**Robot figure for the metal construction range**

**Who and why**
- For children from eight years who already build with our metal construction kits. They want a character to build, pose and put on a shelf.
- The product is a metal construction kit that bolts together into a small humanoid robot. It is posed by hand and has no batteries.

**Goals**
- Stands 130 to 165 mm tall with its arms down, and weighs no more than 220 g.
- The head turns at least 90° to each side. The shoulders swing at least 100° forward, the elbows bend at least 90° forward, and the legs swing at least 45° forward and back. Hands and feet can be turned.
- Poses stay put: shoulders hold 0.03 N m, hips and ankles 0.05 N m.
- Stands unaided on a surface tilted 8° in any direction, wherever the arms are.
- A 30 N push straight down on the middle of the head bends nothing.

**Must fit**
- Plates and strips follow the range's 10 mm hole grid, with 4.2 mm holes for M4 x 0.7 screws.
- A child builds it with a cross-point driver and 7 mm open and socket spanners, and can take an arm off again without opening the body.

**Environment and standards**
- Indoor use, with years of handling and rebuilding.
- Toy safety to EN 71: no sharp edges or points, and safe coatings.

**Business**
- 50,000 kits a year.
- A cheap to middle-priced toy, so cost per piece matters a great deal.

**Maker**
- A sheet-metal stamping shop that also runs small plastic mouldings.
- The tooling budget covers at most 15 press dies and 5 moulds.
- Pieces are packed loose, with no assembly at the factory.

# The design

**What a pose asks of a screw**

Nothing is powered, so each hinge is a screw in a hole and friction is the only brake. An arm weighs about 18 g. Held straight out with its weight 38 mm away, it needs 0.018 × 9.81 × 0.038 = 0.007 N m. The brief's 0.03 N m at the shoulder is therefore mostly margin for handling. Hips and ankles carry the body and need 0.05 N m.

The obvious pivot is a screw and a tight nut. In a stiff stack of sheet and plastic, a few hundredths of a millimetre of settling takes away the clamp. I put a bought 8 mm disc spring at each limb hinge instead. The child runs the nut down until the disc is flat, then backs off half a flat. That is 0.06 mm on a 0.7 mm pitch. At the hips two discs share one screw, so it is a whole flat.

With friction at 0.2:

- Shoulders: 39 N × 0.2 × (2.7 mm at the spacer's face + 2.1 mm at the disc's inner edge) = 0.037 N m.
- Hips: 118 N × 0.2 × 3.2 mm on one face = 0.075 N m.
- Ankles: two faces, so up to about 0.14 N m.

At a friction of 0.15 the hip still gives 0.057, but the shoulder only 0.028, so friction has to be tested. Screws that limbs turn on have a nylon patch, and the shoulders have nylon-insert nuts, so the setting stays.

**Standing up with a big head**

The head follows the grid: six holes by three, 60 x 30 mm, with 20 mm between front and back plates. It weighs about a third of the figure, so the centre of mass is high, at an estimated 86 mm. That decides the legs. Knees would add two more hinges under the weight, and the brief asks only that the legs swing. I leave them out.

Each sole reaches 24.5 mm ahead of the ankle but only 10 mm behind. With ankles under the body's middle, the figure would tip backward at about atan(10/86) = 6.6°. I set the hips 3 mm back and lean the legs 3° forward, which puts the ankles 5.4 mm back and the soles' ends 15.4 mm behind the middle.

That does until both arms point straight back. They lift the centre of mass to about 90 mm and move it some 10 mm, which leaves 6 mm of sole, or 4°. An 8° tilt asks for 90 × tan 8° = 12.6 mm. So each heel's screw also holds a heel plate, a small angle that reaches 11.7 mm further back along the floor. Its two legs are alike, so a child can't put it on the wrong way round. A foot and ankle bracket longer by the missing 6.6 mm would do too, but a 30 N push on the head would then put 15 N × 21.5 mm / 1.67 mm³ = 193 MPa on the heel's bend, instead of 134.

**Torso**

Four identical tapered plates make the body, about 30 mm wide at the bottom and 10 mm at the top. One die serves all four. If they stood upright on the 34 mm base, their tops would leave 17 mm gaps at each corner. Leaning each in by 14° brings them to a 13.3 mm yoke and nearly closes the box. A bought M4 rod ties the side plates and carries no limb.

The base takes the load between body and legs. An apron folds down from its middle, and the hip bracket bolts to that. The hip axis is 7.25 mm behind the apron's mid-plane. A 30 N push gives 218 N mm, and hip friction can add 150. On a 10 mm wide section, 1.5 mm sheet sees 368 / 3.75 = 98 MPa. The 0.8 mm sheet of most other pieces would see about 335 MPa and bend, so the base alone is 1.5 mm.

**Hips on one screw**

Two short hip screws would need nuts in the 15 mm between the bracket's lugs. One M4 x 35 screw through both legs puts its nut outside. An aluminium sleeve props the lugs, as otherwise the discs would squeeze them together. Steel shims keep the discs off the plastic.

**Limbs**

Legs and forearms could be strips, but then turning a foot or hand would need another bracket and screw. I use steel rods, 3.55 mm across, with M4 rolled on each end, screwed into moulded acetal connectors. The plain shank wedges in the plastic thread near its mouth and holds the turn, with an estimated 0.06 N m. The same connector serves elbows, wrists, hips and ankles, eight in all.

The side plates lean, so the arm has to be carried clear of them. An ABS spacer and two angle brackets in a step do this, and the screw between the brackets gives the arm a twist axis. Six copies of that bracket also cover the heels. Two strips, with 20 mm between their end holes, make the upper arm, with the elbow's connector between them.

The feet are 1.0 mm sheet. An ankle slipping at 0.14 N m puts 140 / 0.97 = 145 MPa on the sole at its first hole. The softest DC01 may not take that, but sheet with a yield point of at least 200 MPa does. In 0.8 mm it would be 226 MPa, and the sole could bend before the joint slips.

**Nuts that nobody can reach**

Head and torso close like boxes. Where no spanner would fit, the hole is drawn into a collar and tapped in the die. In 0.8 mm sheet that gives 1.8 mm of thread. The shoulder is a stud locked in the yoke, with its working nut outside, so an arm comes off by one nut.

The neck is a coil spring between two ABS collars on a long M4 screw. Compressed from 15.5 to 11.5 mm, it presses the head's floor against two locked nuts with 22 N. Under a 30 N push the head dips about 1.5 mm and comes back.

**Making it**

There are 31 sheet pieces in a figure, so more than 1.5 million a year: dies, not laser cutting. The sheet is DC01 steel, ordered with a yield point of at least 200 MPa, and 0.8 mm thick apart from base and feet. Going to 1.0 mm for the rest would add a quarter to the mass of those pieces, much of it in the head. Pieces are tumbled, then painted or nickel plated after cutting so that edges are covered. That takes 14 dies, one to cut and fold each shape, and 4 moulds. The rods are cut from wire on a header and thread-rolled, and the neck spring is coiled from 1.0 mm spring wire. Screws, nuts, studs, discs, shims, sleeve and tie rod are bought. There are no cables.

**Order of building**

1. Base, hip bracket and sleeve, then both legs on the hip screw.
2. Front and back torso plates.
3. Head on its neck and yoke, slid in between those plates.
4. Side plates, shoulder studs and tie rod.
5. Arms, built aside and put on last.

A straight driver reaches each screw at its step. A 7 mm socket reaches the nuts, except those at arm twist and arm root, which need an open spanner.

**Check against the brief**

- Height: met, 146.5 mm over the top screws, between 130 and 165.
- Mass: about 197 g by estimate, inside 220 g; to be weighed.
- Movement: met in the display pose. The head turns freely, shoulders go at least 126° forward (100° asked), elbows 145° (90°), legs about 109° each way (45°). Hands and feet turn on their threads, and unscrew if turned far enough.
- Holding: to be tested. At a friction of 0.2 the joints give 0.037, 0.075 and 0.14 N m, but at 0.15 the shoulder falls just short. Below 0.16 it needs a stronger disc spring.
- 8° tilt: missed sideways, with both arms held out to the lower side. In the display pose the figure tips first to the side, at roughly 10°. Both arms straight back leave 6 + 11.7 = 17.7 mm, about 11°. Straight forward they leave some 13 mm, too near 12.6 mm to be sure on estimated masses: the balance has to be worked out from weighed pieces, and the soles lengthened in front if it falls short. Held out to one side, they move the weight by 2 × 12 g × 32 mm / 197 g = 4 mm. Of 15.5 mm that leaves 11.5 mm where 12.6 mm are needed, so it tips at about 7°. Each leg must stand about 2 mm further out before release, on a wider hip bracket with a longer sleeve and screw. How the arms then pass the legs has to be worked out with it. The model doesn't have this wider stance yet.
- 30 N on the head: to be tested. The base is safe, at 98 MPa of 200, but the heel's bend sees 15 N × 14.9 mm / 1.67 mm³ = 134 MPa, the lugs of the posts inside the head about as much, and the ankle bracket's short leg some 98 MPa of shear, which strains the steel like a pull of 98 × 1.73 = 170 MPa. The softest DC01 may not take that, hence the guaranteed 200 MPa. Such sheet may spring back more in the folds, so the dies' folding stages are set on the first pieces folded from it.
- Grid: met for plates and strips, except for two holes: the neck's in the head floor lies between the grid holes, and the tie rod's is 4.5 mm wide. Whether these may stay is a question for the buyer.
- Tools: to be tested. The driver and the 7 mm spanners do everything unless a nut drags a shoulder stud round, which then needs a 2 mm hexagon key. The brief lists none, so the buyer would have to agree to add it.
- Arm removal: met, one nut from outside.
- Years of rebuilding: not shown. Tapped collars, nylon locks and plastic threads wear, so repeated building has to be tested, and spares packed for what wears out.
- Loose packing: met, the child joins every piece.
- EN 71: to be tested, above all screw tips and nickel against skin.
- Tooling: met, 14 dies of 15 allowed, and 4 moulds of 5.
- Cost: not costed. The 31 sheet pieces, 81 bought ones and the rest must be priced first.

Two more weak spots remain. The inner arm strip is clamped only at the elbow, and a pinch of about 10 N at its top can bend it. A screw and spacer through both strips' middle holes must prop it. A side push on a foot levers on the plastic socket; I estimate that it bears about 17 N. The connector needs a longer boss, still to be worked out.

design.py (build123d, millimetres) builds the pieces and their assembly, and ends with product, the parts list, where each made piece names the folder of its shop programs. Its other words: bodies: what moves as one, the first standing still; joints: a tree, each at 0 in the pose drawn; springs: their two ends; order: each copy with the way it comes from, and how far; show: about six seconds of the product at work; yearly: how many are made in a year; spec: the ratings, loads, sizes and flows of such a product; drives: what moves each axis.

FILE: design.py
"""Robot figure of a metal construction kit: stamped strips and plates, moulded connectors, M4 screws and nuts."""
import math
from collections import namedtuple

from build123d import *


# The kit's system
PITCH = 10
HOLE = 4.2  # clearance for M4
STRIP_W = 10
T = 0.8  # sheet thickness
BEND_R = 0.6
CORNER_R = 2

# Where no spanner would reach a nut, a bracket's hole is drawn into a collar and tapped: sheet, bend radius, collar's height
Sheet = namedtuple("Sheet", "t radius collar")
THIN = Sheet(T, BEND_R, 1)
THICK = Sheet(1.5, 0.8, 1.3)  # of the torso's base, which alone joins the body to the legs
SOLE = Sheet(1, BEND_R, 0)  # of the feet, by which the ankles are turned against their friction

# Bought fasteners: JIS B 1111 pan head screws, ISO 4026 studs, and ISO 4032, ISO 4035 and ISO 10511 nuts
THREAD, THREAD_PITCH = 4, 0.7
SCREW_HEAD_D, SCREW_HEAD_H, SCREW_RIM_H = 7, 2.6, 1.2
RECESS_D, RECESS_W, RECESS_DEPTH, RECESS_FLANK = 4.2, 0.9, 2, 55
TIP_CHAMFER = 0.45
PLATE_SCREW, LONG_SCREW = 6, 25
# The screws that limbs turn on have a DIN 267-28 nylon patch where the plain nut sits, and pass it by two pitches
TWIST_SCREW, PIVOT_SCREW, CONNECTOR_SCREW, HIP_SCREW = 6, 10, 12, 35
PIVOT_PATCH = (1.5, 8)  # from the head: at an arm's root the nut sits close under it, beyond a stock patch at the tip
STUD_L, STUD_KEY, STUD_KEY_DEPTH = 16, 2, 2.5
TIE_L = 30  # threaded rod
NUT_AF, NUT_H, THIN_NUT_H, NUT_CHAMFER = 7, 3.2, 2, 0.43
LOCK_NUT_H, LOCK_CROWN = 5, (6.6, 5.6)  # the crown holds the nylon ring

# A DIN 2093 disc spring keeps each pivot pressed. Its nut is run down until the disc is flat, and backed off half a flat (a whole one
# at the hips, which have two discs). Series C presses the arms' joints with 39 N, series B the legs' with 118 N. At a friction of 0.2 an
# arm's joint holds 0.04 N m, a hip 0.075 and an ankle 0.14. Each keeps its rating while its stack settles by 0.08, of which creep and
# cold take 0.03
DISC_D, DISC_CONE, DISC_TRAVEL = 8, 0.25, 0.19
DISCS = {"Arm disc spring": 0.2, "Leg disc spring": 0.3}
SHIM_BORE, SHIM_T = 4.1, 0.3  # DIN 988, between the hips' discs and the plastic

# Head
FACE_COLUMNS, FACE_ROWS = 6, 3
FACE_W, FACE_H = 60, 30
HEAD_INSIDE = 20
DECK_ROWS = 2
END_FLANGE = 10
EYE_X = 1.5 * PITCH
EYE_D, EYE_L, EYE_EDGE = 10, 4.5, 0.8
TOP_GAP = 0.3
POST_H = 24.5
FLOOR_COLUMNS, FLOOR_PLAY = 4, 0.3

# Neck
NECK_GAP = 13.5
COLLAR_D, COLLAR_H = 8.8, 3.5
SPIGOT_D, SPIGOT_H, SPIGOT_ROOT = 6.1, 1.2, 0.4
SPRING_D, SPRING_WIRE, SPRING_COILS = 8.7, 1, 4
SPRING_FREE = 15.5  # presses with 22 N

# Torso
LEAN = 14
PLATE_L = 3 * PITCH
PLATE_HOLES = [(0, 0), (-PITCH, 0), (PITCH, 0), (0, PITCH), (0, PLATE_L)]
PLATE_TOP_R = 5
PLATE_CORNER, PLATE_CORNER_R = (8.5, 0.5), 6.3
TIE_HOLE = 4.5  # a little wider, as the tie rod crosses the leaning plate
BASE_W, BASE_LUG = 34, 7.2
BASE_PLATE, BASE_CORNER_R, BASE_FILLET = 26, 4, 1
WINDOW_W, WINDOW_L = 14, 15.5  # the apron is cut out of the base
YOKE_LUG, YOKE_FILLET = 5.5, 0.5
APRON_DROP, APRON_TAIL = 6.2, 1
HIP_LUG, HIP_SETBACK = 6.5, 3  # the hips stand behind the torso's middle, as the feet reach further forward than back
SLEEVE_D, SLEEVE_L = 6, 15  # props the hip bracket's lugs apart

# Limbs
ANGLE_LONG, ANGLE_SHORT = 9, 5.4
SPACER_D, SPACER_L, SPACER_EDGE, SPACER_BACK_EDGE = 10.5, 5.5, 1.8, 0.8
POCKET_AF, POCKET_DEPTH = 7.2, 1.7  # the spacer sits on the stud's jam nut, clear of the paint
UPPER_ARM = 2 * PITCH
CONNECTOR_D, CONNECTOR_W, CONNECTOR_EDGE = 9, 6.2, 0.3
BOSS_D, BOSS_END, SOCKET_MOUTH = 6, 7, 4.3
# A rod has M4 rolled on both ends. It is screwed into the connectors by hand, until its plain shank wedges in the crests of their
# threads, where it is 0.25 tight: that keeps it from rocking, and holds the turn of hand and foot with about 0.06 N m
ROD_D, ROD_THREAD, ROD_SHORT = 3.55, 3.5, 2.5
FOREARM_ROD, LEG_ROD = 28, 40
HAND_PALM, HAND_FINGER, HAND_BEND = 8.5, 4.3, 40
FOOT_HOLES, FOOT_HEEL, FOOT_LUG = 3, 9.5, 6.7

# Mouldings
DRAFT = 1
LEAD_IN = 0.3

# The pose, in degrees from a figure that stands straight with hanging arms
NECK_TURN = -5
ARM_POSE = {
    "left": dict(shoulder=-25, twist=9, root=14, elbow=48, roll=15, wrist=-14),
    "right": dict(shoulder=48, twist=18, root=0, elbow=72, roll=5, wrist=19),
}
TOE_OUT = {"left": 15, "right": 5}
LEG_LEAN = 3  # forward, between an upright torso and flat soles, which brings the weight over the feet
SIDES = {"left": 1, "right": -1}


def sin(angle):
    return math.sin(math.radians(angle))


def cos(angle):
    return math.cos(math.radians(angle))


def tan(angle):
    return math.tan(math.radians(angle))


# Sizes that follow from those above
CORNER_X, CORNER_Z = (FACE_COLUMNS - 1) * PITCH / 2, (FACE_ROWS - 1) * PITCH / 2
DECK_W = DECK_ROWS * PITCH
POST_TOP = FACE_H / 2 + TOP_GAP
POST_LUG = (HEAD_INSIDE - PITCH) / 2
POST_MIDDLE = POST_TOP - POST_H / 2
HEAD_FLOOR = POST_TOP - POST_H - T
FOREARM = FOREARM_ROD + 2 * ROD_SHORT
LEG = LEG_ROD + 2 * ROD_SHORT
HIP_W = SLEEVE_L + 2 * T
HIP_Z = FOOT_LUG + LEG * cos(LEG_LEAN)
APRON_Y = HIP_SETBACK - HIP_LUG
BASE_Z = HIP_Z + APRON_DROP
TORSO_SLANT = BASE_LUG + PLATE_L + YOKE_LUG
YOKE_W = BASE_W - 2 * TORSO_SLANT * sin(LEAN)
YOKE_Z = BASE_Z + TORSO_SLANT * cos(LEAN)
HEAD_Z = YOKE_Z + NECK_GAP + FACE_H / 2
NECK_TOP = HEAD_Z + HEAD_FLOOR
SPRING_L = NECK_TOP - YOKE_Z - 2 * COLLAR_H
SPACER_SEAT = T + THIN_NUT_H - POCKET_DEPTH
TIE_SLANT = BASE_LUG + PLATE_L - PITCH
TIE_Z = BASE_Z + TIE_SLANT * cos(LEAN) + T / 2 * sin(LEAN)
TIE_X = BASE_W / 2 - TIE_SLANT * sin(LEAN) + T / 2 * cos(LEAN)
TIE_SEAT = TIE_X + (T / cos(LEAN) + NUT_AF * tan(LEAN)) / 2

# An end that is folded up: its outer corner along x, the bend, its hole from that corner, whether this is tapped,
# how much further than usual the end runs on, and the sheet
Lug = namedtuple("Lug", "corner bend hole tapped tail sheet", defaults=(False, 0, THIN))
BASE = Lug(BASE_W / 2, 90 + LEAN, BASE_LUG, tapped=True, sheet=THICK)
APRON = Lug(APRON_Y, 90, APRON_DROP + THICK.t, tail=APRON_TAIL, sheet=THICK)
YOKE = Lug(YOKE_W / 2, 90 - LEAN, YOKE_LUG, tapped=True)

# A strip with both ends bent up: its lug, and the plain and the tapped holes of its web
Double = namedtuple("Double", "lug holes taps")
HIP_BRACKET = Double(Lug(HIP_W / 2, 90, HIP_LUG), (0,), ())
POST = Double(Lug(POST_H / 2, 90, POST_LUG, tapped=True), (PITCH - POST_MIDDLE,), (-POST_MIDDLE,))

# A strip with one end bent up: its lug, and the holes of its base from the outer corner
Single = namedtuple("Single", "lug holes")
ANGLE = Single(Lug(0, 90, ANGLE_SHORT), (ANGLE_LONG,))
HAND = Single(Lug(0, HAND_BEND, HAND_FINGER), (HAND_PALM,))
FOOT = Single(Lug(0, 90, FOOT_LUG, sheet=SOLE), tuple(FOOT_HEEL + k * PITCH for k in range(FOOT_HOLES)))
HEEL_PLATE = Single(Lug(0, 90, FOOT_LUG), (FOOT_LUG,))  # both legs alike, so that it fits either way round


def setback(bend, sheet=THIN):
    """From a bend's outer corner to where the sheet is flat again."""
    return (sheet.radius + sheet.t) * tan(bend / 2)


def bend_start(lug):
    return lug.corner - setback(lug.bend, lug.sheet)


def disc_height(kind):
    return DISCS[kind] + DISC_CONE - DISC_TRAVEL


def leg_sketch(start, holes, tail=0):
    """A flat leg along x, square at start and round about its last hole."""
    with BuildSketch() as leg:
        with Locations((start, 0)):
            Rectangle(holes[-1] + tail - start, STRIP_W, align=(Align.MIN, Align.CENTER))
        with Locations((holes[-1] + tail, 0)):
            Circle(STRIP_W / 2)
        with Locations((start, 0)):
            Rectangle(STRIP_W, STRIP_W, align=(Align.MAX, Align.CENTER), mode=Mode.SUBTRACT)
        with Locations(*[(x, 0) for x in holes]):
            Circle(HOLE / 2, mode=Mode.SUBTRACT)
    return leg.sketch


def section_sketch(x, width, sheet=THIN):
    """The sheet's section where a bend starts."""
    with BuildSketch(Plane.YZ.offset(x)) as section:
        Rectangle(width, sheet.t, align=(Align.CENTER, Align.MIN))
    return section.sketch


def bend_axis(x, way, sheet=THIN):
    """The axis about which the end at +x (way 1) or -x (way -1) folds up."""
    return Axis((x, 0, sheet.radius + sheet.t), (0, -way, 0))


def lug_plane(corner, way, bend):
    """The outer face of a lug: x runs from the outer corner to the tip, z into the sheet."""
    return Plane((corner, 0, 0), x_dir=(way * cos(bend), 0, sin(bend)), z_dir=(-way * sin(bend), 0, cos(bend)))


def tapped_collar(sheet=THIN):
    """Stands in a hole of the sheet, on its outer face."""
    with BuildPart() as collar:
        with BuildSketch():
            Circle((THREAD + sheet.t) / 2)
            Circle(THREAD / 2, mode=Mode.SUBTRACT)
        extrude(amount=sheet.t + sheet.collar)
    return collar.part


def folded_lug(size):
    """The bend and the round-ended lug, at the +x end of a web that lies on z = 0."""
    start, face = bend_start(size), lug_plane(size.corner, 1, size.bend)
    with BuildPart() as lug:
        revolve(section_sketch(start, STRIP_W, size.sheet), bend_axis(start, 1, size.sheet), size.bend)
        extrude(face * leg_sketch(setback(size.bend, size.sheet), (size.hole,), size.tail), size.sheet.t, dir=face.z_dir)
        if size.tapped:
            add(face * Pos(size.hole, 0) * tapped_collar(size.sheet))
    return lug.part


def single_bracket(size):
    with BuildPart() as bracket:
        extrude(leg_sketch(setback(size.lug.bend, size.lug.sheet), size.holes), size.lug.sheet.t, dir=(0, 0, 1))
        add(folded_lug(size.lug), rotation=(0, 0, 180))
    return bracket.part


def double_bracket(size):
    with BuildPart() as bracket:
        with BuildSketch():
            Rectangle(2 * bend_start(size.lug), STRIP_W)
            with Locations(*[(x, 0) for x in size.holes + size.taps]):
                Circle(HOLE / 2, mode=Mode.SUBTRACT)
        extrude(amount=T)
        for x in size.taps:
            add(Pos(x, 0) * tapped_collar())
        with PolarLocations(0, 2):
            add(folded_lug(size.lug))
    return bracket.part


def perforated_sketch(width, height, columns, rows):
    with BuildSketch() as plate:
        RectangleRounded(width, height, CORNER_R)
        with GridLocations(PITCH, PITCH, columns, rows):
            Circle(HOLE / 2, mode=Mode.SUBTRACT)
    return plate.sketch


def make_face_plate():
    with BuildPart() as plate:
        extrude(perforated_sketch(FACE_W, FACE_H, FACE_COLUMNS, FACE_ROWS), T)
    return plate.part


def make_head_top():
    with BuildPart() as plate:
        extrude(perforated_sketch(FACE_W, DECK_W, FACE_COLUMNS, DECK_ROWS), T)
    return plate.part


def make_head_floor():
    # Hangs on the posts, inside the head
    with BuildPart() as plate:
        extrude(perforated_sketch(FLOOR_COLUMNS * PITCH, HEAD_INSIDE - 2 * FLOOR_PLAY, FLOOR_COLUMNS, DECK_ROWS), T)
        Hole(HOLE / 2)
    return plate.part


def flange_sketch():
    with BuildSketch() as flange:
        with Locations((setback(90), 0)):
            Rectangle(END_FLANGE - setback(90), FACE_H, align=(Align.MIN, Align.CENTER))
        fillet(flange.vertices().group_by(Axis.X)[-1], CORNER_R)
        with Locations((FACE_W / 2 - CORNER_X, 0)), GridLocations(PITCH, PITCH, 1, FACE_ROWS):
            Circle(HOLE / 2, mode=Mode.SUBTRACT)
    return flange.sketch


def make_head_end():
    flat = HEAD_INSIDE / 2 - setback(90)
    with BuildPart() as channel:
        with BuildSketch():
            Rectangle(2 * flat, FACE_H)
            with GridLocations(PITCH, PITCH, DECK_ROWS, FACE_ROWS):
                Circle(HOLE / 2, mode=Mode.SUBTRACT)
        extrude(amount=T)
        for way in (1, -1):
            revolve(section_sketch(way * flat, FACE_H), bend_axis(way * flat, way), 90)
            flange = lug_plane(way * HEAD_INSIDE / 2, way, 90)
            extrude(flange * flange_sketch(), T, dir=flange.z_dir)
            for z in (CORNER_Z, -CORNER_Z):
                add(flange * Pos(FACE_W / 2 - CORNER_X, z) * tapped_collar())
    return channel.part


def make_head_post():
    return double_bracket(POST)


def torso_corners():
    """Where the straight edges of the torso plate would meet: bottom right and top."""
    x, y = PLATE_CORNER
    taper = math.degrees(math.atan2(x, PLATE_L - y) + math.asin((PLATE_CORNER_R - PLATE_TOP_R) / math.hypot(x, PLATE_L - y)))
    top, bottom = PLATE_L + PLATE_TOP_R / sin(taper), y - PLATE_CORNER_R
    return ((top - bottom) * tan(taper), bottom), (0, top)


def make_torso_plate():
    (x, bottom), top = torso_corners()
    with BuildPart() as plate:
        with BuildSketch() as outline:
            Polygon((-x, bottom), (x, bottom), top, align=None)
            fillet(outline.vertices().group_by(Axis.Y)[-1], PLATE_TOP_R)
            fillet(outline.vertices().group_by(Axis.Y)[0], PLATE_CORNER_R)
            with Locations(*PLATE_HOLES):
                Circle(HOLE / 2, mode=Mode.SUBTRACT)
            with Locations((0, PLATE_L - PITCH)):
                Circle(TIE_HOLE / 2, mode=Mode.SUBTRACT)
        extrude(amount=T)
    return plate.part


def make_neck_yoke():
    # The two lugs behind the side plates carry the shoulders
    with BuildPart() as yoke:
        with BuildSketch() as web:
            with PolarLocations(0, 2, angular_range=180):
                Rectangle(2 * bend_start(YOKE), STRIP_W)
            fillet(web.vertices().sort_by_distance((0, 0, 0))[:4], YOKE_FILLET)
            Circle(HOLE / 2, mode=Mode.SUBTRACT)
        extrude(amount=T)
        with PolarLocations(0, 4):
            add(folded_lug(YOKE))
    return yoke.part


def make_torso_base():
    # Four lugs take the plates, and the apron is folded down out of the middle
    root, relief = bend_start(APRON), (WINDOW_W - STRIP_W) / 2
    with BuildPart() as base:
        with BuildSketch() as web:
            RectangleRounded(BASE_PLATE, BASE_PLATE, BASE_CORNER_R)
            with PolarLocations(0, 2, angular_range=180):
                Rectangle(2 * bend_start(BASE), STRIP_W)
            fillet(web.vertices().sort_by_distance((0, 0, 0))[:8], BASE_FILLET)
            with Locations((0, root)):
                Rectangle(WINDOW_W, WINDOW_L - WINDOW_W / 2, align=(Align.CENTER, Align.MIN), mode=Mode.SUBTRACT)
                with GridLocations(STRIP_W + relief, 0, 2, 1):
                    Circle(relief / 2, mode=Mode.SUBTRACT)
            with Locations((0, root + WINDOW_L - WINDOW_W / 2)):
                Circle(WINDOW_W / 2, mode=Mode.SUBTRACT)
        extrude(amount=THICK.t)
        with PolarLocations(0, 4):
            add(folded_lug(BASE))
        add(Plane((0, 0, THICK.t), x_dir=(0, 1, 0), z_dir=(0, 0, -1)) * folded_lug(APRON))
    return base.part


def make_hip_bracket():
    return double_bracket(HIP_BRACKET)


def make_angle_bracket():
    # The kit's common angle: at the shoulders, the arms' roots and the heels
    return single_bracket(ANGLE)


def make_hand():
    return single_bracket(HAND)


def make_foot():
    return single_bracket(FOOT)


def make_heel_plate():
    # Lengthens the sole backward, for when both arms point back
    return single_bracket(HEEL_PLATE)


def make_arm_strip():
    with BuildPart() as strip:
        with BuildSketch():
            SlotCenterToCenter(UPPER_ARM, STRIP_W)
            with GridLocations(PITCH, PITCH, UPPER_ARM // PITCH + 1, 1):
                Circle(HOLE / 2, mode=Mode.SUBTRACT)
        extrude(amount=T)
    return strip.part


def barrel_sketch(diameter, length, edge):
    """Half the section of a moulded ring that is parted at its middle, with draft outside and in the bore."""
    half, draft = length / 2, length / 2 * tan(DRAFT)
    bore, rim = HOLE / 2, diameter / 2
    with BuildSketch(Plane.XZ) as section:
        Polygon((bore, 0), (rim, 0), (rim - draft, half), (bore + draft + LEAD_IN, half), (bore + draft, half - LEAD_IN), align=None)
        fillet(section.vertices().group_by(Axis.Y)[-1].sort_by(Axis.X)[-1], edge)
        mirror(about=Plane.XZ)
    return section.sketch


def make_shoulder_spacer():
    draft = SPACER_L * tan(DRAFT)
    with BuildPart() as spacer:
        with BuildSketch(Plane.XZ) as section:
            Polygon((HOLE / 2 + draft, 0), (SPACER_D / 2, 0), (SPACER_D / 2 - draft, SPACER_L), (HOLE / 2, SPACER_L), align=None)
            fillet(section.vertices().group_by(Axis.Y)[-1].sort_by(Axis.X)[-1], SPACER_EDGE)
            fillet(section.vertices().group_by(Axis.Y)[0].sort_by(Axis.X)[-1], SPACER_BACK_EDGE)
        revolve(axis=Axis.Z)
        with BuildSketch():
            RegularPolygon(POCKET_AF / 2, 6, major_radius=False)
        extrude(amount=POCKET_DEPTH, taper=DRAFT, mode=Mode.SUBTRACT)
    return spacer.part


def make_eye():
    draft = EYE_L * tan(DRAFT)
    with BuildPart() as eye:
        with BuildSketch(Plane.XZ) as section:
            Polygon((HOLE / 2 + draft, 0), (EYE_D / 2, 0), (EYE_D / 2 - draft, EYE_L), (HOLE / 2, EYE_L), align=None)
            fillet(section.vertices().group_by(Axis.Y)[-1].sort_by(Axis.X)[-1], EYE_EDGE)
        revolve(axis=Axis.Z)
    return eye.part


def make_neck_collar():
    # The spigot centres the spring's end coil
    top, rim, spigot = COLLAR_H + SPIGOT_H, COLLAR_D / 2 - COLLAR_H * tan(DRAFT), SPIGOT_D / 2
    with BuildPart() as collar:
        with BuildSketch(Plane.XZ) as section:
            Polygon((HOLE / 2 + top * tan(DRAFT), 0), (COLLAR_D / 2, 0), (rim, COLLAR_H), (spigot, COLLAR_H),
                    (spigot - SPIGOT_H * tan(DRAFT), top), (HOLE / 2, top), align=None)
            fillet(section.vertices().group_by(Axis.Y)[1].sort_by(Axis.X)[0], SPIGOT_ROOT)
            chamfer(section.vertices().group_by(Axis.Y)[-1].sort_by(Axis.X)[-1], LEAD_IN)
        revolve(axis=Axis.Z)
    return collar.part


def connector_blank(socket):
    """An eye about z, and a socket of that diameter along -y, which opens into the eye."""
    with BuildPart() as connector:
        revolve(barrel_sketch(CONNECTOR_D, CONNECTOR_W, CONNECTOR_EDGE), Axis.Z)
        with BuildSketch(Plane.XZ.offset(BOSS_END)):
            Circle(BOSS_D / 2)
        extrude(amount=ROD_SHORT - BOSS_END)
        fillet(connector.edges().group_by(Axis.Y)[0], CONNECTOR_EDGE)
        with Locations(Plane.XZ.offset(BOSS_END)):
            CounterSinkHole(socket / 2, SOCKET_MOUTH / 2, BOSS_END, 90)
    return connector.part


def make_connector():
    return connector_blank(THREAD)


def rod(length):
    with BuildPart() as pin:
        Cylinder(ROD_D / 2, length, align=(Align.CENTER, Align.CENTER, Align.MIN))
        with Locations((0, 0, 0), (0, 0, length - ROD_THREAD)):
            Cylinder(THREAD / 2, ROD_THREAD, align=(Align.CENTER, Align.CENTER, Align.MIN))
        ends = pin.edges().group_by(Axis.Z)
        chamfer(ends[0] + ends[-1], TIP_CHAMFER)
    return pin.part


def make_forearm_rod():
    return rod(FOREARM_ROD)


def make_leg_rod():
    return rod(LEG_ROD)


def make_neck_spring():
    with BuildPart() as spring:
        with BuildSketch():
            Circle(SPRING_D / 2)
            Circle(SPRING_D / 2 - SPRING_WIRE, mode=Mode.SUBTRACT)
        extrude(amount=SPRING_L)
    return spring.part


def pan_screw(length):
    with BuildPart() as screw:
        with BuildSketch(Plane.XZ):
            with BuildLine():
                Polyline((0, SCREW_HEAD_H), (0, -length), (THREAD / 2 - TIP_CHAMFER, -length), (THREAD / 2, TIP_CHAMFER - length),
                         (THREAD / 2, 0), (SCREW_HEAD_D / 2, 0), (SCREW_HEAD_D / 2, SCREW_RIM_H))
                TangentArc((0, SCREW_HEAD_H), (SCREW_HEAD_D / 2, SCREW_RIM_H), tangent=(1, 0))
            make_face()
        revolve(axis=Axis.Z)
        for plane in (Plane.XZ, Plane.YZ):
            with BuildSketch(plane):
                with Locations((0, SCREW_HEAD_H)):
                    Trapezoid(RECESS_D, RECESS_DEPTH, RECESS_FLANK, rotation=180, align=(Align.CENTER, Align.MIN))
            extrude(amount=RECESS_W / 2, both=True, mode=Mode.SUBTRACT)
    return screw.part


def make_plate_screw():
    return pan_screw(PLATE_SCREW)


def make_twist_screw():
    return pan_screw(TWIST_SCREW)


def make_pivot_screw():
    return pan_screw(PIVOT_SCREW)


def make_connector_screw():
    return pan_screw(CONNECTOR_SCREW)


def make_long_screw():
    return pan_screw(LONG_SCREW)


def make_hip_screw():
    return pan_screw(HIP_SCREW)


def hexagon_nut(height):
    corner = NUT_AF / 2 / cos(30)
    with BuildPart() as nut:
        with BuildSketch():
            RegularPolygon(corner, 6)
            Circle(THREAD / 2, mode=Mode.SUBTRACT)
        extrude(amount=height)
        with BuildSketch(Plane.XZ) as blank:
            Rectangle(corner + NUT_CHAMFER, height, align=(Align.MIN, Align.MIN))
            chamfer(blank.vertices().group_by(Axis.X)[-1], 2 * NUT_CHAMFER)
        revolve(axis=Axis.Z, mode=Mode.INTERSECT)
    return nut.part


def make_nut():
    return hexagon_nut(NUT_H)


def make_thin_nut():
    return hexagon_nut(THIN_NUT_H)


def make_lock_nut():
    with BuildPart() as nut:
        add(hexagon_nut(NUT_H))
        with Locations((0, 0, NUT_H)):
            Cone(LOCK_CROWN[0] / 2, LOCK_CROWN[1] / 2, LOCK_NUT_H - NUT_H, align=(Align.CENTER, Align.CENTER, Align.MIN))
        Hole(THREAD / 2)
    return nut.part


def make_shoulder_stud():
    with BuildPart() as stud:
        Cylinder(THREAD / 2, STUD_L, align=(Align.CENTER, Align.CENTER, Align.MAX))
        chamfer(stud.edges().sort_by(Axis.Z)[0], TIP_CHAMFER)
        with BuildSketch():
            RegularPolygon(STUD_KEY / 2, 6, major_radius=False)
        extrude(amount=-STUD_KEY_DEPTH, mode=Mode.SUBTRACT)
    return stud.part


def disc_spring(kind):
    t, height = DISCS[kind], disc_height(kind)
    with BuildPart() as disc:
        with BuildSketch(Plane.XZ):
            Polygon((DISC_D / 2, 0), (DISC_D / 2, t), (HOLE / 2, height), (HOLE / 2, height - t), align=None)
        revolve(axis=Axis.Z)
    return disc.part


def make_arm_disc_spring():
    return disc_spring("Arm disc spring")


def make_leg_disc_spring():
    return disc_spring("Leg disc spring")


def ring(diameter, bore, length):
    with BuildPart() as tube:
        with BuildSketch():
            Circle(diameter / 2)
            Circle(bore / 2, mode=Mode.SUBTRACT)
        extrude(amount=length)
    return tube.part


def make_hip_shim():
    return ring(DISC_D, SHIM_BORE, SHIM_T)


def make_hip_sleeve():
    return ring(SLEEVE_D, HOLE, SLEEVE_L)


def make_tie_rod():
    with BuildPart() as tie:
        Cylinder(THREAD / 2, TIE_L, align=(Align.CENTER, Align.CENTER, Align.MAX))
        chamfer(tie.edges().filter_by(GeomType.CIRCLE), TIP_CHAMFER)
    return tie.part


# Places. On walls and limbs z points outward along the screws, and y up the link.
OVER = Rot(180, 0, 0)
UPRIGHT = Rot(90, 0, 0)
HEAD = Pos(0, 0, HEAD_Z) * Rot(0, 0, NECK_TURN)
# Head and torso have the same plate at the back as at the front
FACE = {name: HEAD * Rot(0, 0, turn) * UPRIGHT * Pos(0, 0, HEAD_INSIDE / 2) for name, turn in (("front", 0), ("back", 180))}
WALL = {name: Pos(0, 0, BASE_Z) * Rot(0, 0, turn) * Pos(0, -BASE_W / 2, 0) * Rot(90 - LEAN, 0, 0) * Pos(0, BASE_LUG, 0)
        for name, turn in (("front", 0), ("back", 180), ("left", 90), ("right", -90))}
HIP_WEB = Pos(0, APRON_Y, HIP_Z) * UPRIGHT * OVER


def limb_places(name):
    side, pose, toe = SIDES[name], ARM_POSE[name], TOE_OUT[name]
    at = {"stud": WALL[name] * Pos(0, PLATE_L, 0)}
    at["shoulder"] = at["stud"] * Pos(0, 0, SPACER_SEAT + SPACER_L) * Rot(0, 0, -side * pose["shoulder"])
    at["twist"] = at["shoulder"] * Pos(0, -ANGLE_LONG, ANGLE_SHORT) * Rot(0, side * pose["twist"], 0)
    at["root"] = at["twist"] * Pos(0, -ANGLE_LONG, ANGLE_SHORT - T) * Rot(0, 0, -side * pose["root"])
    at["elbow"] = at["root"] * Pos(0, -UPPER_ARM, -T - CONNECTOR_W / 2) * Rot(0, 0, -side * pose["elbow"])
    at["cuff"] = at["elbow"] * Pos(0, -FOREARM, 0) * Rot(0, side * pose["roll"], 0)
    at["wrist"] = at["cuff"] * Pos(0, 0, CONNECTOR_W / 2 + T) * Rot(0, 0, -side * pose["wrist"])
    at["hip"] = Pos(side * (HIP_W + CONNECTOR_W) / 2, HIP_SETBACK, HIP_Z) * Rot(LEG_LEAN, 0, side * 90) * UPRIGHT
    at["ankle"] = at["hip"] * Pos(0, -LEG, 0) * Rot(0, side * toe, 0)
    # The ankle's screw and the heel's share the leg's lean between them, so that the sole lies flat
    at["foot"] = at["ankle"] * Rot(0, 0, -side * LEG_LEAN * cos(toe))
    at["heel"] = at["foot"] * Pos(side * ANGLE_LONG, 0, CONNECTOR_W / 2 + T - ANGLE_SHORT) * Rot(0, -side * 90, 0) * Rot(0, 0, -side * LEG_LEAN * sin(toe))
    return at


LIMB = {name: limb_places(name) for name in SIDES}

# Each screw: the face that it bears on, its kind and the body that carries it; unless it goes into a tapped collar, what it clamps
# up to the nut and the nut's kind; and at a pivot the disc spring under its head
Bolt = namedtuple("Bolt", "face screw body grip nut disc", defaults=(None, None, None))
SCREWS = {"Plate screw": PLATE_SCREW, "Long screw": LONG_SCREW}
PATCH_SCREWS = {"Twist screw": TWIST_SCREW, "Pivot screw": PIVOT_SCREW, "Connector screw": CONNECTOR_SCREW, "Hip screw": HIP_SCREW}
ARM_DISC, LEG_DISC = DISCS
BOLTS = {}
for face_name, face in FACE.items():
    for level, z in (("upper", CORNER_Z), ("lower", -CORNER_Z)):
        for name, side in SIDES.items():
            BOLTS[f"{face_name} {level} {name}"] = Bolt(face * Pos(side * CORNER_X, z, T), "Plate screw", "head")
    BOLTS[f"{face_name} yoke"] = Bolt(WALL[face_name] * Pos(0, PLATE_L, T), "Plate screw", "torso")
for name, wall in WALL.items():
    BOLTS[f"{name} wall"] = Bolt(wall * Pos(0, 0, T), "Plate screw", "torso")
BOLTS["apron"] = Bolt(HIP_WEB * Pos(0, 0, T), "Plate screw", "torso", T + THICK.t, "Thin nut")
BOLTS["neck"] = Bolt(Pos(0, 0, YOKE_Z - T) * OVER, "Long screw", "torso", NECK_TOP - YOKE_Z + 2 * T, "Thin nut")
for name, side in SIDES.items():
    at = LIMB[name]
    BOLTS[f"{name} eye"] = Bolt(FACE["front"] * Pos(side * EYE_X, 0, T + EYE_L), "Pivot screw", "head", EYE_L + T, "Nut")
    BOLTS[f"{name} post"] = Bolt(FACE["back"] * Pos(-side * EYE_X, 0, T), "Plate screw", "head")
    BOLTS[f"{name} top"] = Bolt(HEAD * Pos(side * EYE_X, PITCH / 2, POST_TOP + T), "Plate screw", "head")
    BOLTS[f"{name} floor"] = Bolt(HEAD * Pos(side * EYE_X, PITCH / 2, HEAD_FLOOR) * OVER, "Plate screw", "head")
    BOLTS[f"{name} heel"] = Bolt(at["heel"] * Pos(0, 0, T), "Plate screw", f"{name} foot", 2 * T + SOLE.t, "Thin nut")
    BOLTS[f"{name} twist"] = Bolt(at["twist"] * Rot(-90, 0, 0) * Pos(0, 0, T), "Twist screw", f"{name} arm root", 2 * T, "Thin nut", ARM_DISC)
    BOLTS[f"{name} root"] = Bolt(at["root"] * Pos(0, 0, T), "Pivot screw", f"{name} upper arm", 2 * T, "Thin nut", ARM_DISC)
    BOLTS[f"{name} elbow"] = Bolt(at["elbow"] * Pos(0, 0, CONNECTOR_W / 2 + T), "Connector screw", f"{name} upper arm", CONNECTOR_W + 2 * T, "Thin nut", ARM_DISC)
    BOLTS[f"{name} wrist"] = Bolt(at["wrist"], "Connector screw", f"{name} cuff", CONNECTOR_W + T, "Nut", ARM_DISC)
    BOLTS[f"{name} ankle"] = Bolt(at["ankle"] * Pos(0, 0, CONNECTOR_W / 2 + T), "Connector screw", f"{name} foot", CONNECTOR_W + T, "Nut", LEG_DISC)
HIP_SEAT = {name: LIMB[name]["hip"] * Pos(0, 0, CONNECTOR_W / 2) for name in SIDES}
BOLTS["right hip"] = Bolt(HIP_SEAT["right"] * Pos(0, 0, SHIM_T), "Hip screw", "torso", HIP_W + 2 * (CONNECTOR_W + SHIM_T) + disc_height(LEG_DISC), "Nut", LEG_DISC)

# The fasteners' copies by the part that they play: kind and place. A nut stands on the face that bears on the work.
Fastener = namedtuple("Fastener", "kind place")
FASTENERS = {}
for name, bolt in BOLTS.items():
    FASTENERS[name, "screw"] = Fastener(bolt.screw, bolt.face * Pos(0, 0, disc_height(bolt.disc) if bolt.disc else 0))
    if bolt.nut:
        FASTENERS[name, "nut"] = Fastener(bolt.nut, bolt.face * Pos(0, 0, -bolt.grip) * OVER)
    if bolt.disc:
        FASTENERS[name, "disc"] = Fastener(bolt.disc, bolt.face)
FASTENERS["neck", "jam nut"] = Fastener("Thin nut", FASTENERS["neck", "nut"].place * Pos(0, 0, THIN_NUT_H))
FASTENERS["left hip", "disc"] = Fastener(LEG_DISC, HIP_SEAT["left"] * Pos(0, 0, SHIM_T))
for name, side in SIDES.items():
    at = LIMB[name]
    FASTENERS[f"{name} hip", "shim"] = Fastener("Hip shim", HIP_SEAT[name])
    # The stud stands in the yoke's collar, where its jam nut locks it and clamps the side plate: the arm is set from outside
    FASTENERS[f"{name} shoulder", "stud"] = Fastener("Shoulder stud", at["stud"] * Pos(0, 0, STUD_L - T - THIN.collar))
    FASTENERS[f"{name} shoulder", "jam nut"] = Fastener("Thin nut", at["stud"] * Pos(0, 0, T))
    FASTENERS[f"{name} shoulder", "disc"] = Fastener(ARM_DISC, at["shoulder"] * Pos(0, 0, T))
    FASTENERS[f"{name} shoulder", "nut"] = Fastener("Lock nut", at["shoulder"] * Pos(0, 0, T + disc_height(ARM_DISC)))
    # The tie rod carries no limb: its nuts are run up finger tight, and each meets its leaning plate with one flat's edge
    FASTENERS[f"{name} tie", "nut"] = Fastener("Thin nut", Pos(side * TIE_SEAT, 0, TIE_Z) * Rot(0, 0, side * 90) * UPRIGHT)
TIE = Pos(TIE_L / 2, 0, TIE_Z) * Rot(0, 90, 0)


def places(kind):
    return [fastener.place for fastener in FASTENERS.values() if fastener.kind == kind]

if __name__ == "__main__":
    face_plate, head_end, head_post, eye = make_face_plate(), make_head_end(), make_head_post(), make_eye()
    torso_plate, collar = make_torso_plate(), make_neck_collar()
    spacer, angle, strip, connector = make_shoulder_spacer(), make_angle_bracket(), make_arm_strip(), make_connector()
    forearm_rod, leg_rod, hand, foot, heel_plate = make_forearm_rod(), make_leg_rod(), make_hand(), make_foot(), make_heel_plate()
    plate_screw, twist_screw, pivot_screw, connector_screw = make_plate_screw(), make_twist_screw(), make_pivot_screw(), make_connector_screw()
    stud, nut, thin_nut, lock_nut = make_shoulder_stud(), make_nut(), make_thin_nut(), make_lock_nut()
    arm_disc, leg_disc, shim = make_arm_disc_spring(), make_leg_disc_spring(), make_hip_shim()
    limbs = [(LIMB[name], side) for name, side in SIDES.items()]
    assembly = Compound(children=[
        *[face * face_plate for face in FACE.values()],  # Face plate
        *[HEAD * Pos(side * FACE_W / 2, 0, 0) * Rot(0, 0, -side * 90) * UPRIGHT * head_end for side in SIDES.values()],  # Head end
        HEAD * Pos(0, 0, POST_TOP) * make_head_top(),  # Head top-1
        HEAD * Pos(0, 0, HEAD_FLOOR) * make_head_floor(),  # Head floor-1
        *[HEAD * Pos(side * EYE_X, HEAD_INSIDE / 2, POST_MIDDLE) * UPRIGHT * Rot(0, 0, 90) * head_post for side in SIDES.values()],  # Head post
        *[FACE["front"] * Pos(side * EYE_X, 0, T) * eye for side in SIDES.values()],  # Eye
        Pos(0, 0, YOKE_Z) * collar,  # Neck collar-1
        Pos(0, 0, NECK_TOP) * OVER * collar,  # Neck collar-2
        Pos(0, 0, YOKE_Z + COLLAR_H) * make_neck_spring(),  # Neck spring-1
        Pos(0, 0, YOKE_Z) * OVER * make_neck_yoke(),  # Neck yoke-1
        *[wall * torso_plate for wall in WALL.values()],  # Torso plate
        Pos(0, 0, BASE_Z) * make_torso_base(),  # Torso base-1
        HIP_WEB * make_hip_bracket(),  # Hip bracket-1
        Pos(-SLEEVE_L / 2, HIP_SETBACK, HIP_Z) * Rot(0, 90, 0) * make_hip_sleeve(),  # Hip sleeve-1
        TIE * make_tie_rod(),  # Tie rod-1
        *[at["stud"] * Pos(0, 0, SPACER_SEAT) * spacer for at, side in limbs],  # Shoulder spacer
        *[at["shoulder"] * Pos(0, -ANGLE_LONG, 0) * Rot(0, 0, 90) * angle for at, side in limbs],  # Angle bracket
        *[at["twist"] * Pos(0, 0, ANGLE_SHORT) * OVER * Rot(0, 0, 90) * angle for at, side in limbs],  # Angle bracket
        *[at["foot"] * Pos(side * ANGLE_LONG, 0, CONNECTOR_W / 2 + T) * OVER * Rot(0, 0, 90 + side * 90) * angle for at, side in limbs],  # Angle bracket
        *[at["root"] * Pos(0, -UPPER_ARM / 2, -T) * Rot(0, 0, 90) * strip for at, side in limbs],  # Arm strip
        *[at["root"] * Pos(0, -UPPER_ARM / 2, -2 * T - CONNECTOR_W) * Rot(0, 0, 90) * strip for at, side in limbs],  # Arm strip
        *[at[joint] * connector for joint in ("elbow", "hip") for at, side in limbs],  # Connector
        *[at[joint] * OVER * connector for joint in ("cuff", "ankle") for at, side in limbs],  # Connector
        *[at["elbow"] * UPRIGHT * Pos(0, 0, ROD_SHORT) * forearm_rod for at, side in limbs],  # Forearm rod
        *[at["hip"] * UPRIGHT * Pos(0, 0, ROD_SHORT) * leg_rod for at, side in limbs],  # Leg rod
        *[at["wrist"] * Pos(0, -HAND_PALM, 0) * OVER * Rot(0, 0, -90) * hand for at, side in limbs],  # Hand
        *[at["heel"] * Pos(0, -FOOT_LUG, -SOLE.t) * Rot(-90, 0, -90) * foot for at, side in limbs],  # Foot
        *[at["heel"] * Pos(0, -FOOT_LUG, -SOLE.t) * Rot(-90, 0, 90) * heel_plate for at, side in limbs],  # Heel plate
        *[place * plate_screw for place in places("Plate screw")],  # Plate screw
        *[place * twist_screw for place in places("Twist screw")],  # Twist screw
        *[place * pivot_screw for place in places("Pivot screw")],  # Pivot screw
        *[place * connector_screw for place in places("Connector screw")],  # Connector screw
        FASTENERS["neck", "screw"].place * make_long_screw(),  # Long screw-1
        FASTENERS["right hip", "screw"].place * make_hip_screw(),  # Hip screw-1
        *[place * stud for place in places("Shoulder stud")],  # Shoulder stud
        *[place * nut for place in places("Nut")],  # Nut
        *[place * thin_nut for place in places("Thin nut")],  # Thin nut
        *[place * lock_nut for place in places("Lock nut")],  # Lock nut
        *[place * arm_disc for place in places(ARM_DISC)],  # Arm disc spring
        *[place * leg_disc for place in places(LEG_DISC)],  # Leg disc spring
        *[place * shim for place in places("Hip shim")],  # Hip shim
    ])


def fastener_copy(name, part):
    kind = FASTENERS[name, part].kind
    alike = [key for key, fastener in FASTENERS.items() if fastener.kind == kind]
    return f"{kind}-{alike.index((name, part)) + 1}"


def made(name, material, finish):
    return {name: {"folder": name.lower().replace(" ", "_"), "material": material, "finish": finish}}


def bought_screw(length, lock=""):
    return {"bought": f"pan head screw M{THREAD}x{length}, cross recess, JIS B 1111{lock}", "material": "steel", "finish": "zinc steel",
            "threads": [{"male": True, "d": THREAD, "pitch": THREAD_PITCH, "from": [0, 0, 0], "to": [0, 0, -length]}]}


def bought_disc(kind, series, newtons):
    return {kind: {"bought": f"disc spring DIN 2093 {series}, {DISC_D} x {HOLE} x {DISCS[kind]}, {newtons} N", "material": "spring steel", "finish": "bright steel"}}


SHEET, BRIGHT = "steel DC01 (yield point at least 200 MPa)", "nickel"
PIECES = {
    **made("Face plate", SHEET, "#e6e028 paint"),
    **made("Head end", SHEET, BRIGHT),
    **made("Head top", SHEET, BRIGHT),
    **made("Head floor", SHEET, BRIGHT),
    **made("Head post", SHEET, BRIGHT),
    **made("Eye", "ABS", "#f0502a plastic"),
    **made("Neck collar", "ABS", "#c82830 plastic"),
    **made("Neck spring", "spring steel", "#a03030 paint"),
    **made("Neck yoke", SHEET, BRIGHT),
    **made("Torso plate", SHEET, "#d0302e paint"),
    **made("Torso base", SHEET, BRIGHT),
    **made("Hip bracket", SHEET, BRIGHT),
    **made("Shoulder spacer", "ABS", "#f5bd14 plastic"),
    **made("Angle bracket", SHEET, BRIGHT),
    **made("Arm strip", SHEET, BRIGHT),
    **made("Connector", "acetal (POM)", "#c82830 plastic"),
    **made("Forearm rod", "cold-heading steel C10C", BRIGHT),
    **made("Leg rod", "cold-heading steel C10C", BRIGHT),
    **made("Hand", SHEET, BRIGHT),
    **made("Foot", SHEET, BRIGHT),
    **made("Heel plate", SHEET, BRIGHT),
    **{name: bought_screw(length) for name, length in SCREWS.items()},
    **{name: bought_screw(length, ", with nylon patch") for name, length in PATCH_SCREWS.items()},
    "Shoulder stud": {"bought": f"ISO4026 M{THREAD}x{STUD_L}", "finish": "zinc steel"},
    "Tie rod": {"bought": f"ROD M{THREAD}x{TIE_L}"},
    "Nut": {"bought": f"ISO4032 M{THREAD}"},
    "Thin nut": {"bought": f"ISO4035 M{THREAD}"},
    "Lock nut": {"bought": f"ISO10511 M{THREAD}"},
    **bought_disc(ARM_DISC, "C", 39),
    **bought_disc(LEG_DISC, "B", 118),
    "Hip shim": {"bought": f"shim ring {THREAD} x {DISC_D} x {SHIM_T}, steel, DIN 988", "material": "steel", "finish": "bright steel"},
    "Hip sleeve": {"bought": f"aluminium round spacer M{THREAD} x {SLEEVE_L}, plain, outside {SLEEVE_D}", "material": "aluminium", "finish": "plain aluminium"},
}
PIECES["Pivot screw"]["bought"] += f" from {PIVOT_PATCH[0]} to {PIVOT_PATCH[1]} mm under the head"
PIECES["Connector"]["threads"] = [{"male": False, "d": THREAD, "pitch": THREAD_PITCH, "from": [0, -BOSS_END, 0], "to": [0, -HOLE / 2, 0]}]
for name, length in (("Forearm rod", FOREARM_ROD), ("Leg rod", LEG_ROD)):
    PIECES[name]["threads"] = [{"male": True, "d": THREAD, "pitch": THREAD_PITCH, "from": [0, 0, z], "to": [0, 0, z + ROD_THREAD]} for z in (0, length - ROD_THREAD)]


def limb_copies(name):
    """The copies of one side, by the part that they play."""
    kinds = {"Head end": ["end"], "Head post": ["post"], "Eye": ["eye"], "Shoulder spacer": ["spacer"],
             "Angle bracket": ["shoulder", "root", "heel"], "Arm strip": ["outer", "inner"], "Connector": ["elbow", "hip", "cuff", "ankle"],
             "Forearm rod": ["forearm"], "Leg rod": ["leg"], "Hand": ["hand"], "Foot": ["foot"], "Heel plate": ["heel plate"]}
    number = list(SIDES).index(name) + 1
    copies = {role: f"{kind}-{number + 2 * k}" for kind, roles in kinds.items() for k, role in enumerate(roles)}
    return copies | {"wall": f"Torso plate-{list(WALL).index(name) + 1}"}


COPY = {name: limb_copies(name) for name in SIDES}


def way(place, direction):
    """A direction of that place in the product's frame."""
    return [round(v, 5) for v in (place * Pos(direction)).position - place.position]


def point(place):
    return [round(v, 4) for v in place.position]


BODIES = {"torso": [], "head": ["Face plate-1", "Face plate-2", "Head top-1", "Head floor-1", "Neck collar-2"]}
for name, copy in COPY.items():
    BODIES["head"] += [copy["end"], copy["post"], copy["eye"]]
    for body, roles in {"shoulder": ["shoulder"], "arm root": ["root"], "upper arm": ["outer", "inner"], "forearm": ["elbow", "forearm"], "cuff": ["cuff"],
                        "hand": ["hand"], "leg": ["hip", "leg"], "instep": ["ankle"], "foot": ["heel", "foot", "heel plate"]}.items():
        BODIES[f"{name} {body}"] = [copy[role] for role in roles]
for name, part in FASTENERS:
    BODIES[BOLTS[name].body if name in BOLTS else "torso"].append(fastener_copy(name, part))

# How far each joint turns while the others keep the pose, until two pieces meet; there are no other stops.
# The raised right arm twists all round.
RANGES = {
    "left": dict(shoulder=(-106, 151), twist=(-43, 288), root=(-125, 97), elbow=(-212, 111), wrist=(-134, 162), hip=(-111, 109), ankle=(-45, 96)),
    "right": dict(shoulder=(-171, 85), root=(-44, 73), elbow=(-172, 73), wrist=(-167, 129), hip=(-111, 109), ankle=(-45, 96)),
}
# Hand and foot screw on until the rod meets the screw in their connector, and screw right off; for that a leg is swung clear of the other
SCREW_ON = round((ROD_SHORT - THREAD / 2) / THREAD_PITCH * 360)
SCREW_OFF = math.ceil((BOSS_END - ROD_SHORT) / THREAD_PITCH) * 360
LEG_CLEAR = -60

# The neck spring presses the head's floor against its two locked nuts; at every other hinge a disc spring presses the named faces together.
JOINTS = [{"name": "neck", "type": "hinge", "on": "torso", "moves": "head", "at": [0, 0, NECK_TOP], "axis": [0, 0, 1],
           "holds_by": ["Head floor-1", fastener_copy("neck", "nut")]}]
for name, side in SIDES.items():
    at, copy, forward, along = LIMB[name], COPY[name], (0, 0, -side), (0, side, 0)
    for joint, on, moves, place, axis, pair in (
        ("shoulder", "torso", "shoulder", "shoulder", forward, ("shoulder", "spacer")),
        ("twist", f"{name} shoulder", "arm root", "twist", along, ("root", "shoulder")),
        ("root", f"{name} arm root", "upper arm", "root", forward, ("outer", "root")),
        ("elbow", f"{name} upper arm", "forearm", "elbow", forward, ("elbow", "outer")),
        ("roll", f"{name} forearm", "cuff", "cuff", along, ("cuff", "forearm")),
        ("wrist", f"{name} cuff", "hand", "wrist", forward, ("hand", "cuff")),
        ("hip", "torso", "leg", "hip", forward, ("hip", "Hip bracket-1")),
        ("toe", f"{name} leg", "instep", "ankle", along, ("ankle", "leg")),
        ("ankle", f"{name} instep", "foot", "ankle", forward, ("heel", "ankle")),
    ):
        JOINTS.append({"name": f"{name} {joint}", "type": "hinge", "on": on, "moves": f"{name} {moves}", "at": point(at[place]),
                       "axis": way(at[place], axis), "holds_by": [copy.get(role, role) for role in pair]})
        if joint in RANGES[name]:
            JOINTS[-1]["range"] = list(RANGES[name][joint])
        if joint in ("roll", "toe"):
            JOINTS[-1] |= {"type": "screw", "pitch": THREAD_PITCH, "range": sorted([side * SCREW_ON, -side * SCREW_OFF]), "comes_out": True}
        if joint == "toe":
            JOINTS[-1]["after"] = {f"{name} hip": LEG_CLEAR}
        if joint in ("hip", "toe", "ankle"):
            JOINTS[-1]["lifted"] = True  # the figure is picked up to set its legs


def put(copy, place=None, direction=(0, 0, 1), travel=40):
    return {"put": [copy], "from": way(place, direction), "travel": travel} if place else {"put": [copy]}


def fit(name, *parts):
    """Fasteners go on along their own axis, screws from just beyond the length of their own shank."""
    return [put(fastener_copy(name, part), FASTENERS[name, part].place, travel=SHANKS.get(FASTENERS[name, part].kind, 8) + 1)
            for part in parts if (name, part) in FASTENERS]


def bolt_up(name):
    return fit(name, "disc", "screw", "nut")


def rod_steps(name, rod_role, upper, lower):
    at, copy = LIMB[name], COPY[name]
    return [put(copy[rod_role]), put(copy[upper], at[upper], (0, 1, 0), 10), put(copy[lower], at[lower], (0, -1, 0), 10)]


def leg_group(name):
    at, copy = LIMB[name], COPY[name]
    return {"group": f"{name} leg", "steps": [
        put(copy["foot"]), put(copy["heel plate"], at["heel"], (0, 0, -1), 15),
        put(copy["heel"], at["heel"], (0, 1, 0), 15), *bolt_up(f"{name} heel"),
        {"group": f"{name} shank", "steps": rod_steps(name, "leg", "hip", "ankle")},
        put(f"@{name} shank", at["ankle"], (0, 1, 0), 15), *bolt_up(f"{name} ankle")]}


def arm_steps(name):
    """An arm is built aside, and goes on and comes off by its shoulder nut alone."""
    at, copy = LIMB[name], COPY[name]
    forearm = [*rod_steps(name, "forearm", "elbow", "cuff"), put(copy["hand"], at["wrist"], travel=15), *bolt_up(f"{name} wrist")]
    arm = [put(copy["shoulder"]), put(copy["root"], at["twist"], (0, -1, 0), 15), *bolt_up(f"{name} twist"),
           put(copy["outer"], at["root"], (0, -1, 0), 15), *bolt_up(f"{name} root"),
           {"group": f"{name} forearm", "steps": forearm}, put(f"@{name} forearm", at["elbow"], (0, -1, 0), 15),
           put(copy["inner"], at["root"], (0, 0, -1), 15), *bolt_up(f"{name} elbow")]
    return [put(copy["spacer"], WALL[name], travel=15), {"group": f"{name} arm", "steps": arm}, put(f"@{name} arm", WALL[name], travel=15),
            *fit(f"{name} shoulder", "disc", "nut")]


WORLD = Location()
SHANKS = SCREWS | PATCH_SCREWS | {"Shoulder stud": STUD_L}
CORNERS = [f"{level} {name}" for level in ("upper", "lower") for name in SIDES]

HEAD_BACK = [put("Face plate-2")]
for name, side in SIDES.items():
    HEAD_BACK += [put(COPY[name]["post"], FACE["front"], travel=15), *bolt_up(f"{name} post"), put(COPY[name]["end"], HEAD, (side, 0, 0), 15)]
HEAD_BACK += [*[step for corner in CORNERS for step in bolt_up(f"back {corner}")],
              put("Head floor-1", HEAD, (0, 0, -1), 15), *[step for name in SIDES for step in bolt_up(f"{name} floor")]]

HEAD_FRONT = [put("Face plate-1")]
for name in SIDES:
    HEAD_FRONT += [put(COPY[name]["eye"], FACE["front"], travel=10), *bolt_up(f"{name} eye")]

HEAD_STEPS = [
    put("Neck yoke-1"), *fit("neck", "screw"),
    put("Neck collar-1", WORLD, travel=30), put("Neck spring-1", WORLD, travel=30), put("Neck collar-2", WORLD, travel=20),
    {"group": "head back", "steps": HEAD_BACK}, put("@head back", WORLD, travel=25), *fit("neck", "nut", "jam nut"),
    put("Head top-1", WORLD, travel=10), *[step for name in SIDES for step in bolt_up(f"{name} top")],
    {"group": "face", "steps": HEAD_FRONT}, put("@face", FACE["front"], travel=15), *[step for corner in CORNERS for step in bolt_up(f"front {corner}")],
]

# The hip screw is strung with its disc, its shim and the right leg, and slides through lugs and sleeve
AXLE = [*fit("right hip", "screw"), *[put(fastener_copy("right hip", part), WORLD, (1, 0, 0), HIP_SCREW) for part in ("disc", "shim")],
        leg_group("right"), put("@right leg", WORLD, (1, 0, 0), HIP_SCREW)]

# At its step a straight driver reaches every screw, and a 7 mm socket every nut but those of twist and root, which an open spanner holds
ORDER = [
    put("Torso base-1"), put("Hip bracket-1", WORLD, (0, 1, 0), 15), *bolt_up("apron"), put("Hip sleeve-1", WORLD, (0, 0, -1), 15),
    {"group": "axle", "steps": AXLE}, put("@axle", WORLD, (-1, 0, 0), HIP_SCREW),
    leg_group("left"), put("@left leg", WORLD, (1, 0, 0), 20), *fit("left hip", "shim", "disc"), *fit("right hip", "nut"),
    put("Torso plate-1", WALL["front"], travel=15), *bolt_up("front wall"), put("Torso plate-2", WALL["back"], travel=15), *bolt_up("back wall"),
    {"group": "head", "steps": HEAD_STEPS}, put("@head", WORLD, (1, 0, 0), 30), *bolt_up("front yoke"), *bolt_up("back yoke"),
    *[step for name, side in SIDES.items() for step in (put(COPY[name]["wall"], WORLD, (side, 0, 0), 20), *bolt_up(f"{name} wall"),
                                                        *fit(f"{name} shoulder", "stud", "jam nut"))],
    put("Tie rod-1", WORLD, (1, 0, 0), TIE_L), *[step for name in SIDES for step in fit(f"{name} tie", "nut")],
    *[step for name in SIDES for step in arm_steps(name)],
]

SHOW = [
    {"move": {"neck": -30, "right shoulder": 25, "right root": 15, "right elbow": -15, "right twist": 35}, "seconds": 1.2},
    {"move": {"right twist": 60, "right wrist": -45, "right elbow": -40, "right roll": 60}, "seconds": 0.6},
    {"move": {"right twist": 25, "right wrist": 20, "right elbow": -10}, "seconds": 0.6},
    {"move": {"neck": 7, "left hip": 28, "left toe": 10, "left ankle": -28, "left shoulder": -25, "left elbow": -25,
              "right shoulder": 5, "right root": 0, "right twist": 0, "right wrist": 0, "right elbow": -30, "right roll": 0}, "seconds": 1.1},
    {"move": {"left hip": 0, "left toe": 0, "left ankle": 0, "left shoulder": 30, "left elbow": 0, "right shoulder": -30}, "seconds": 0.7},
    {"move": {"neck": 35, "right hip": 28, "right toe": 20, "right ankle": -28, "right shoulder": -70, "right elbow": -45,
              "left shoulder": 105, "left root": 10, "left twist": 25, "left elbow": -15, "left roll": -60, "left wrist": 35}, "seconds": 1.1},
    {"move": {joint["name"]: 0 for joint in JOINTS}, "seconds": 1.2},
]

# The friction torque with which these joints must keep a pose, N m
HOLDING = {"shoulder": 0.03, "hip": 0.05, "ankle": 0.05}

product = {
    # As posed, it stands on a slope of 10 degrees every way: it tips at about 10.4 sideways, 11.6 forward and 18 backward
    "name": "Metal construction kit robot figure",
    "yearly": 50000,
    "pieces": PIECES,
    "bodies": BODIES,
    "joints": JOINTS,
    "drives": [],  # every axis is posed by hand
    "springs": [{"copy": "Neck spring-1", "from": ["torso", [0, 0, YOKE_Z + COLLAR_H]], "to": ["head", [0, 0, NECK_TOP - COLLAR_H]]}],
    "order": ORDER,
    "show": SHOW,
    "spec": {
        "grams": 197,
        "use": "toy",
        "loads": [{"joint": f"{name} {joint}", "newton_metres": torque} for name in SIDES for joint, torque in HOLDING.items()],
    },
}
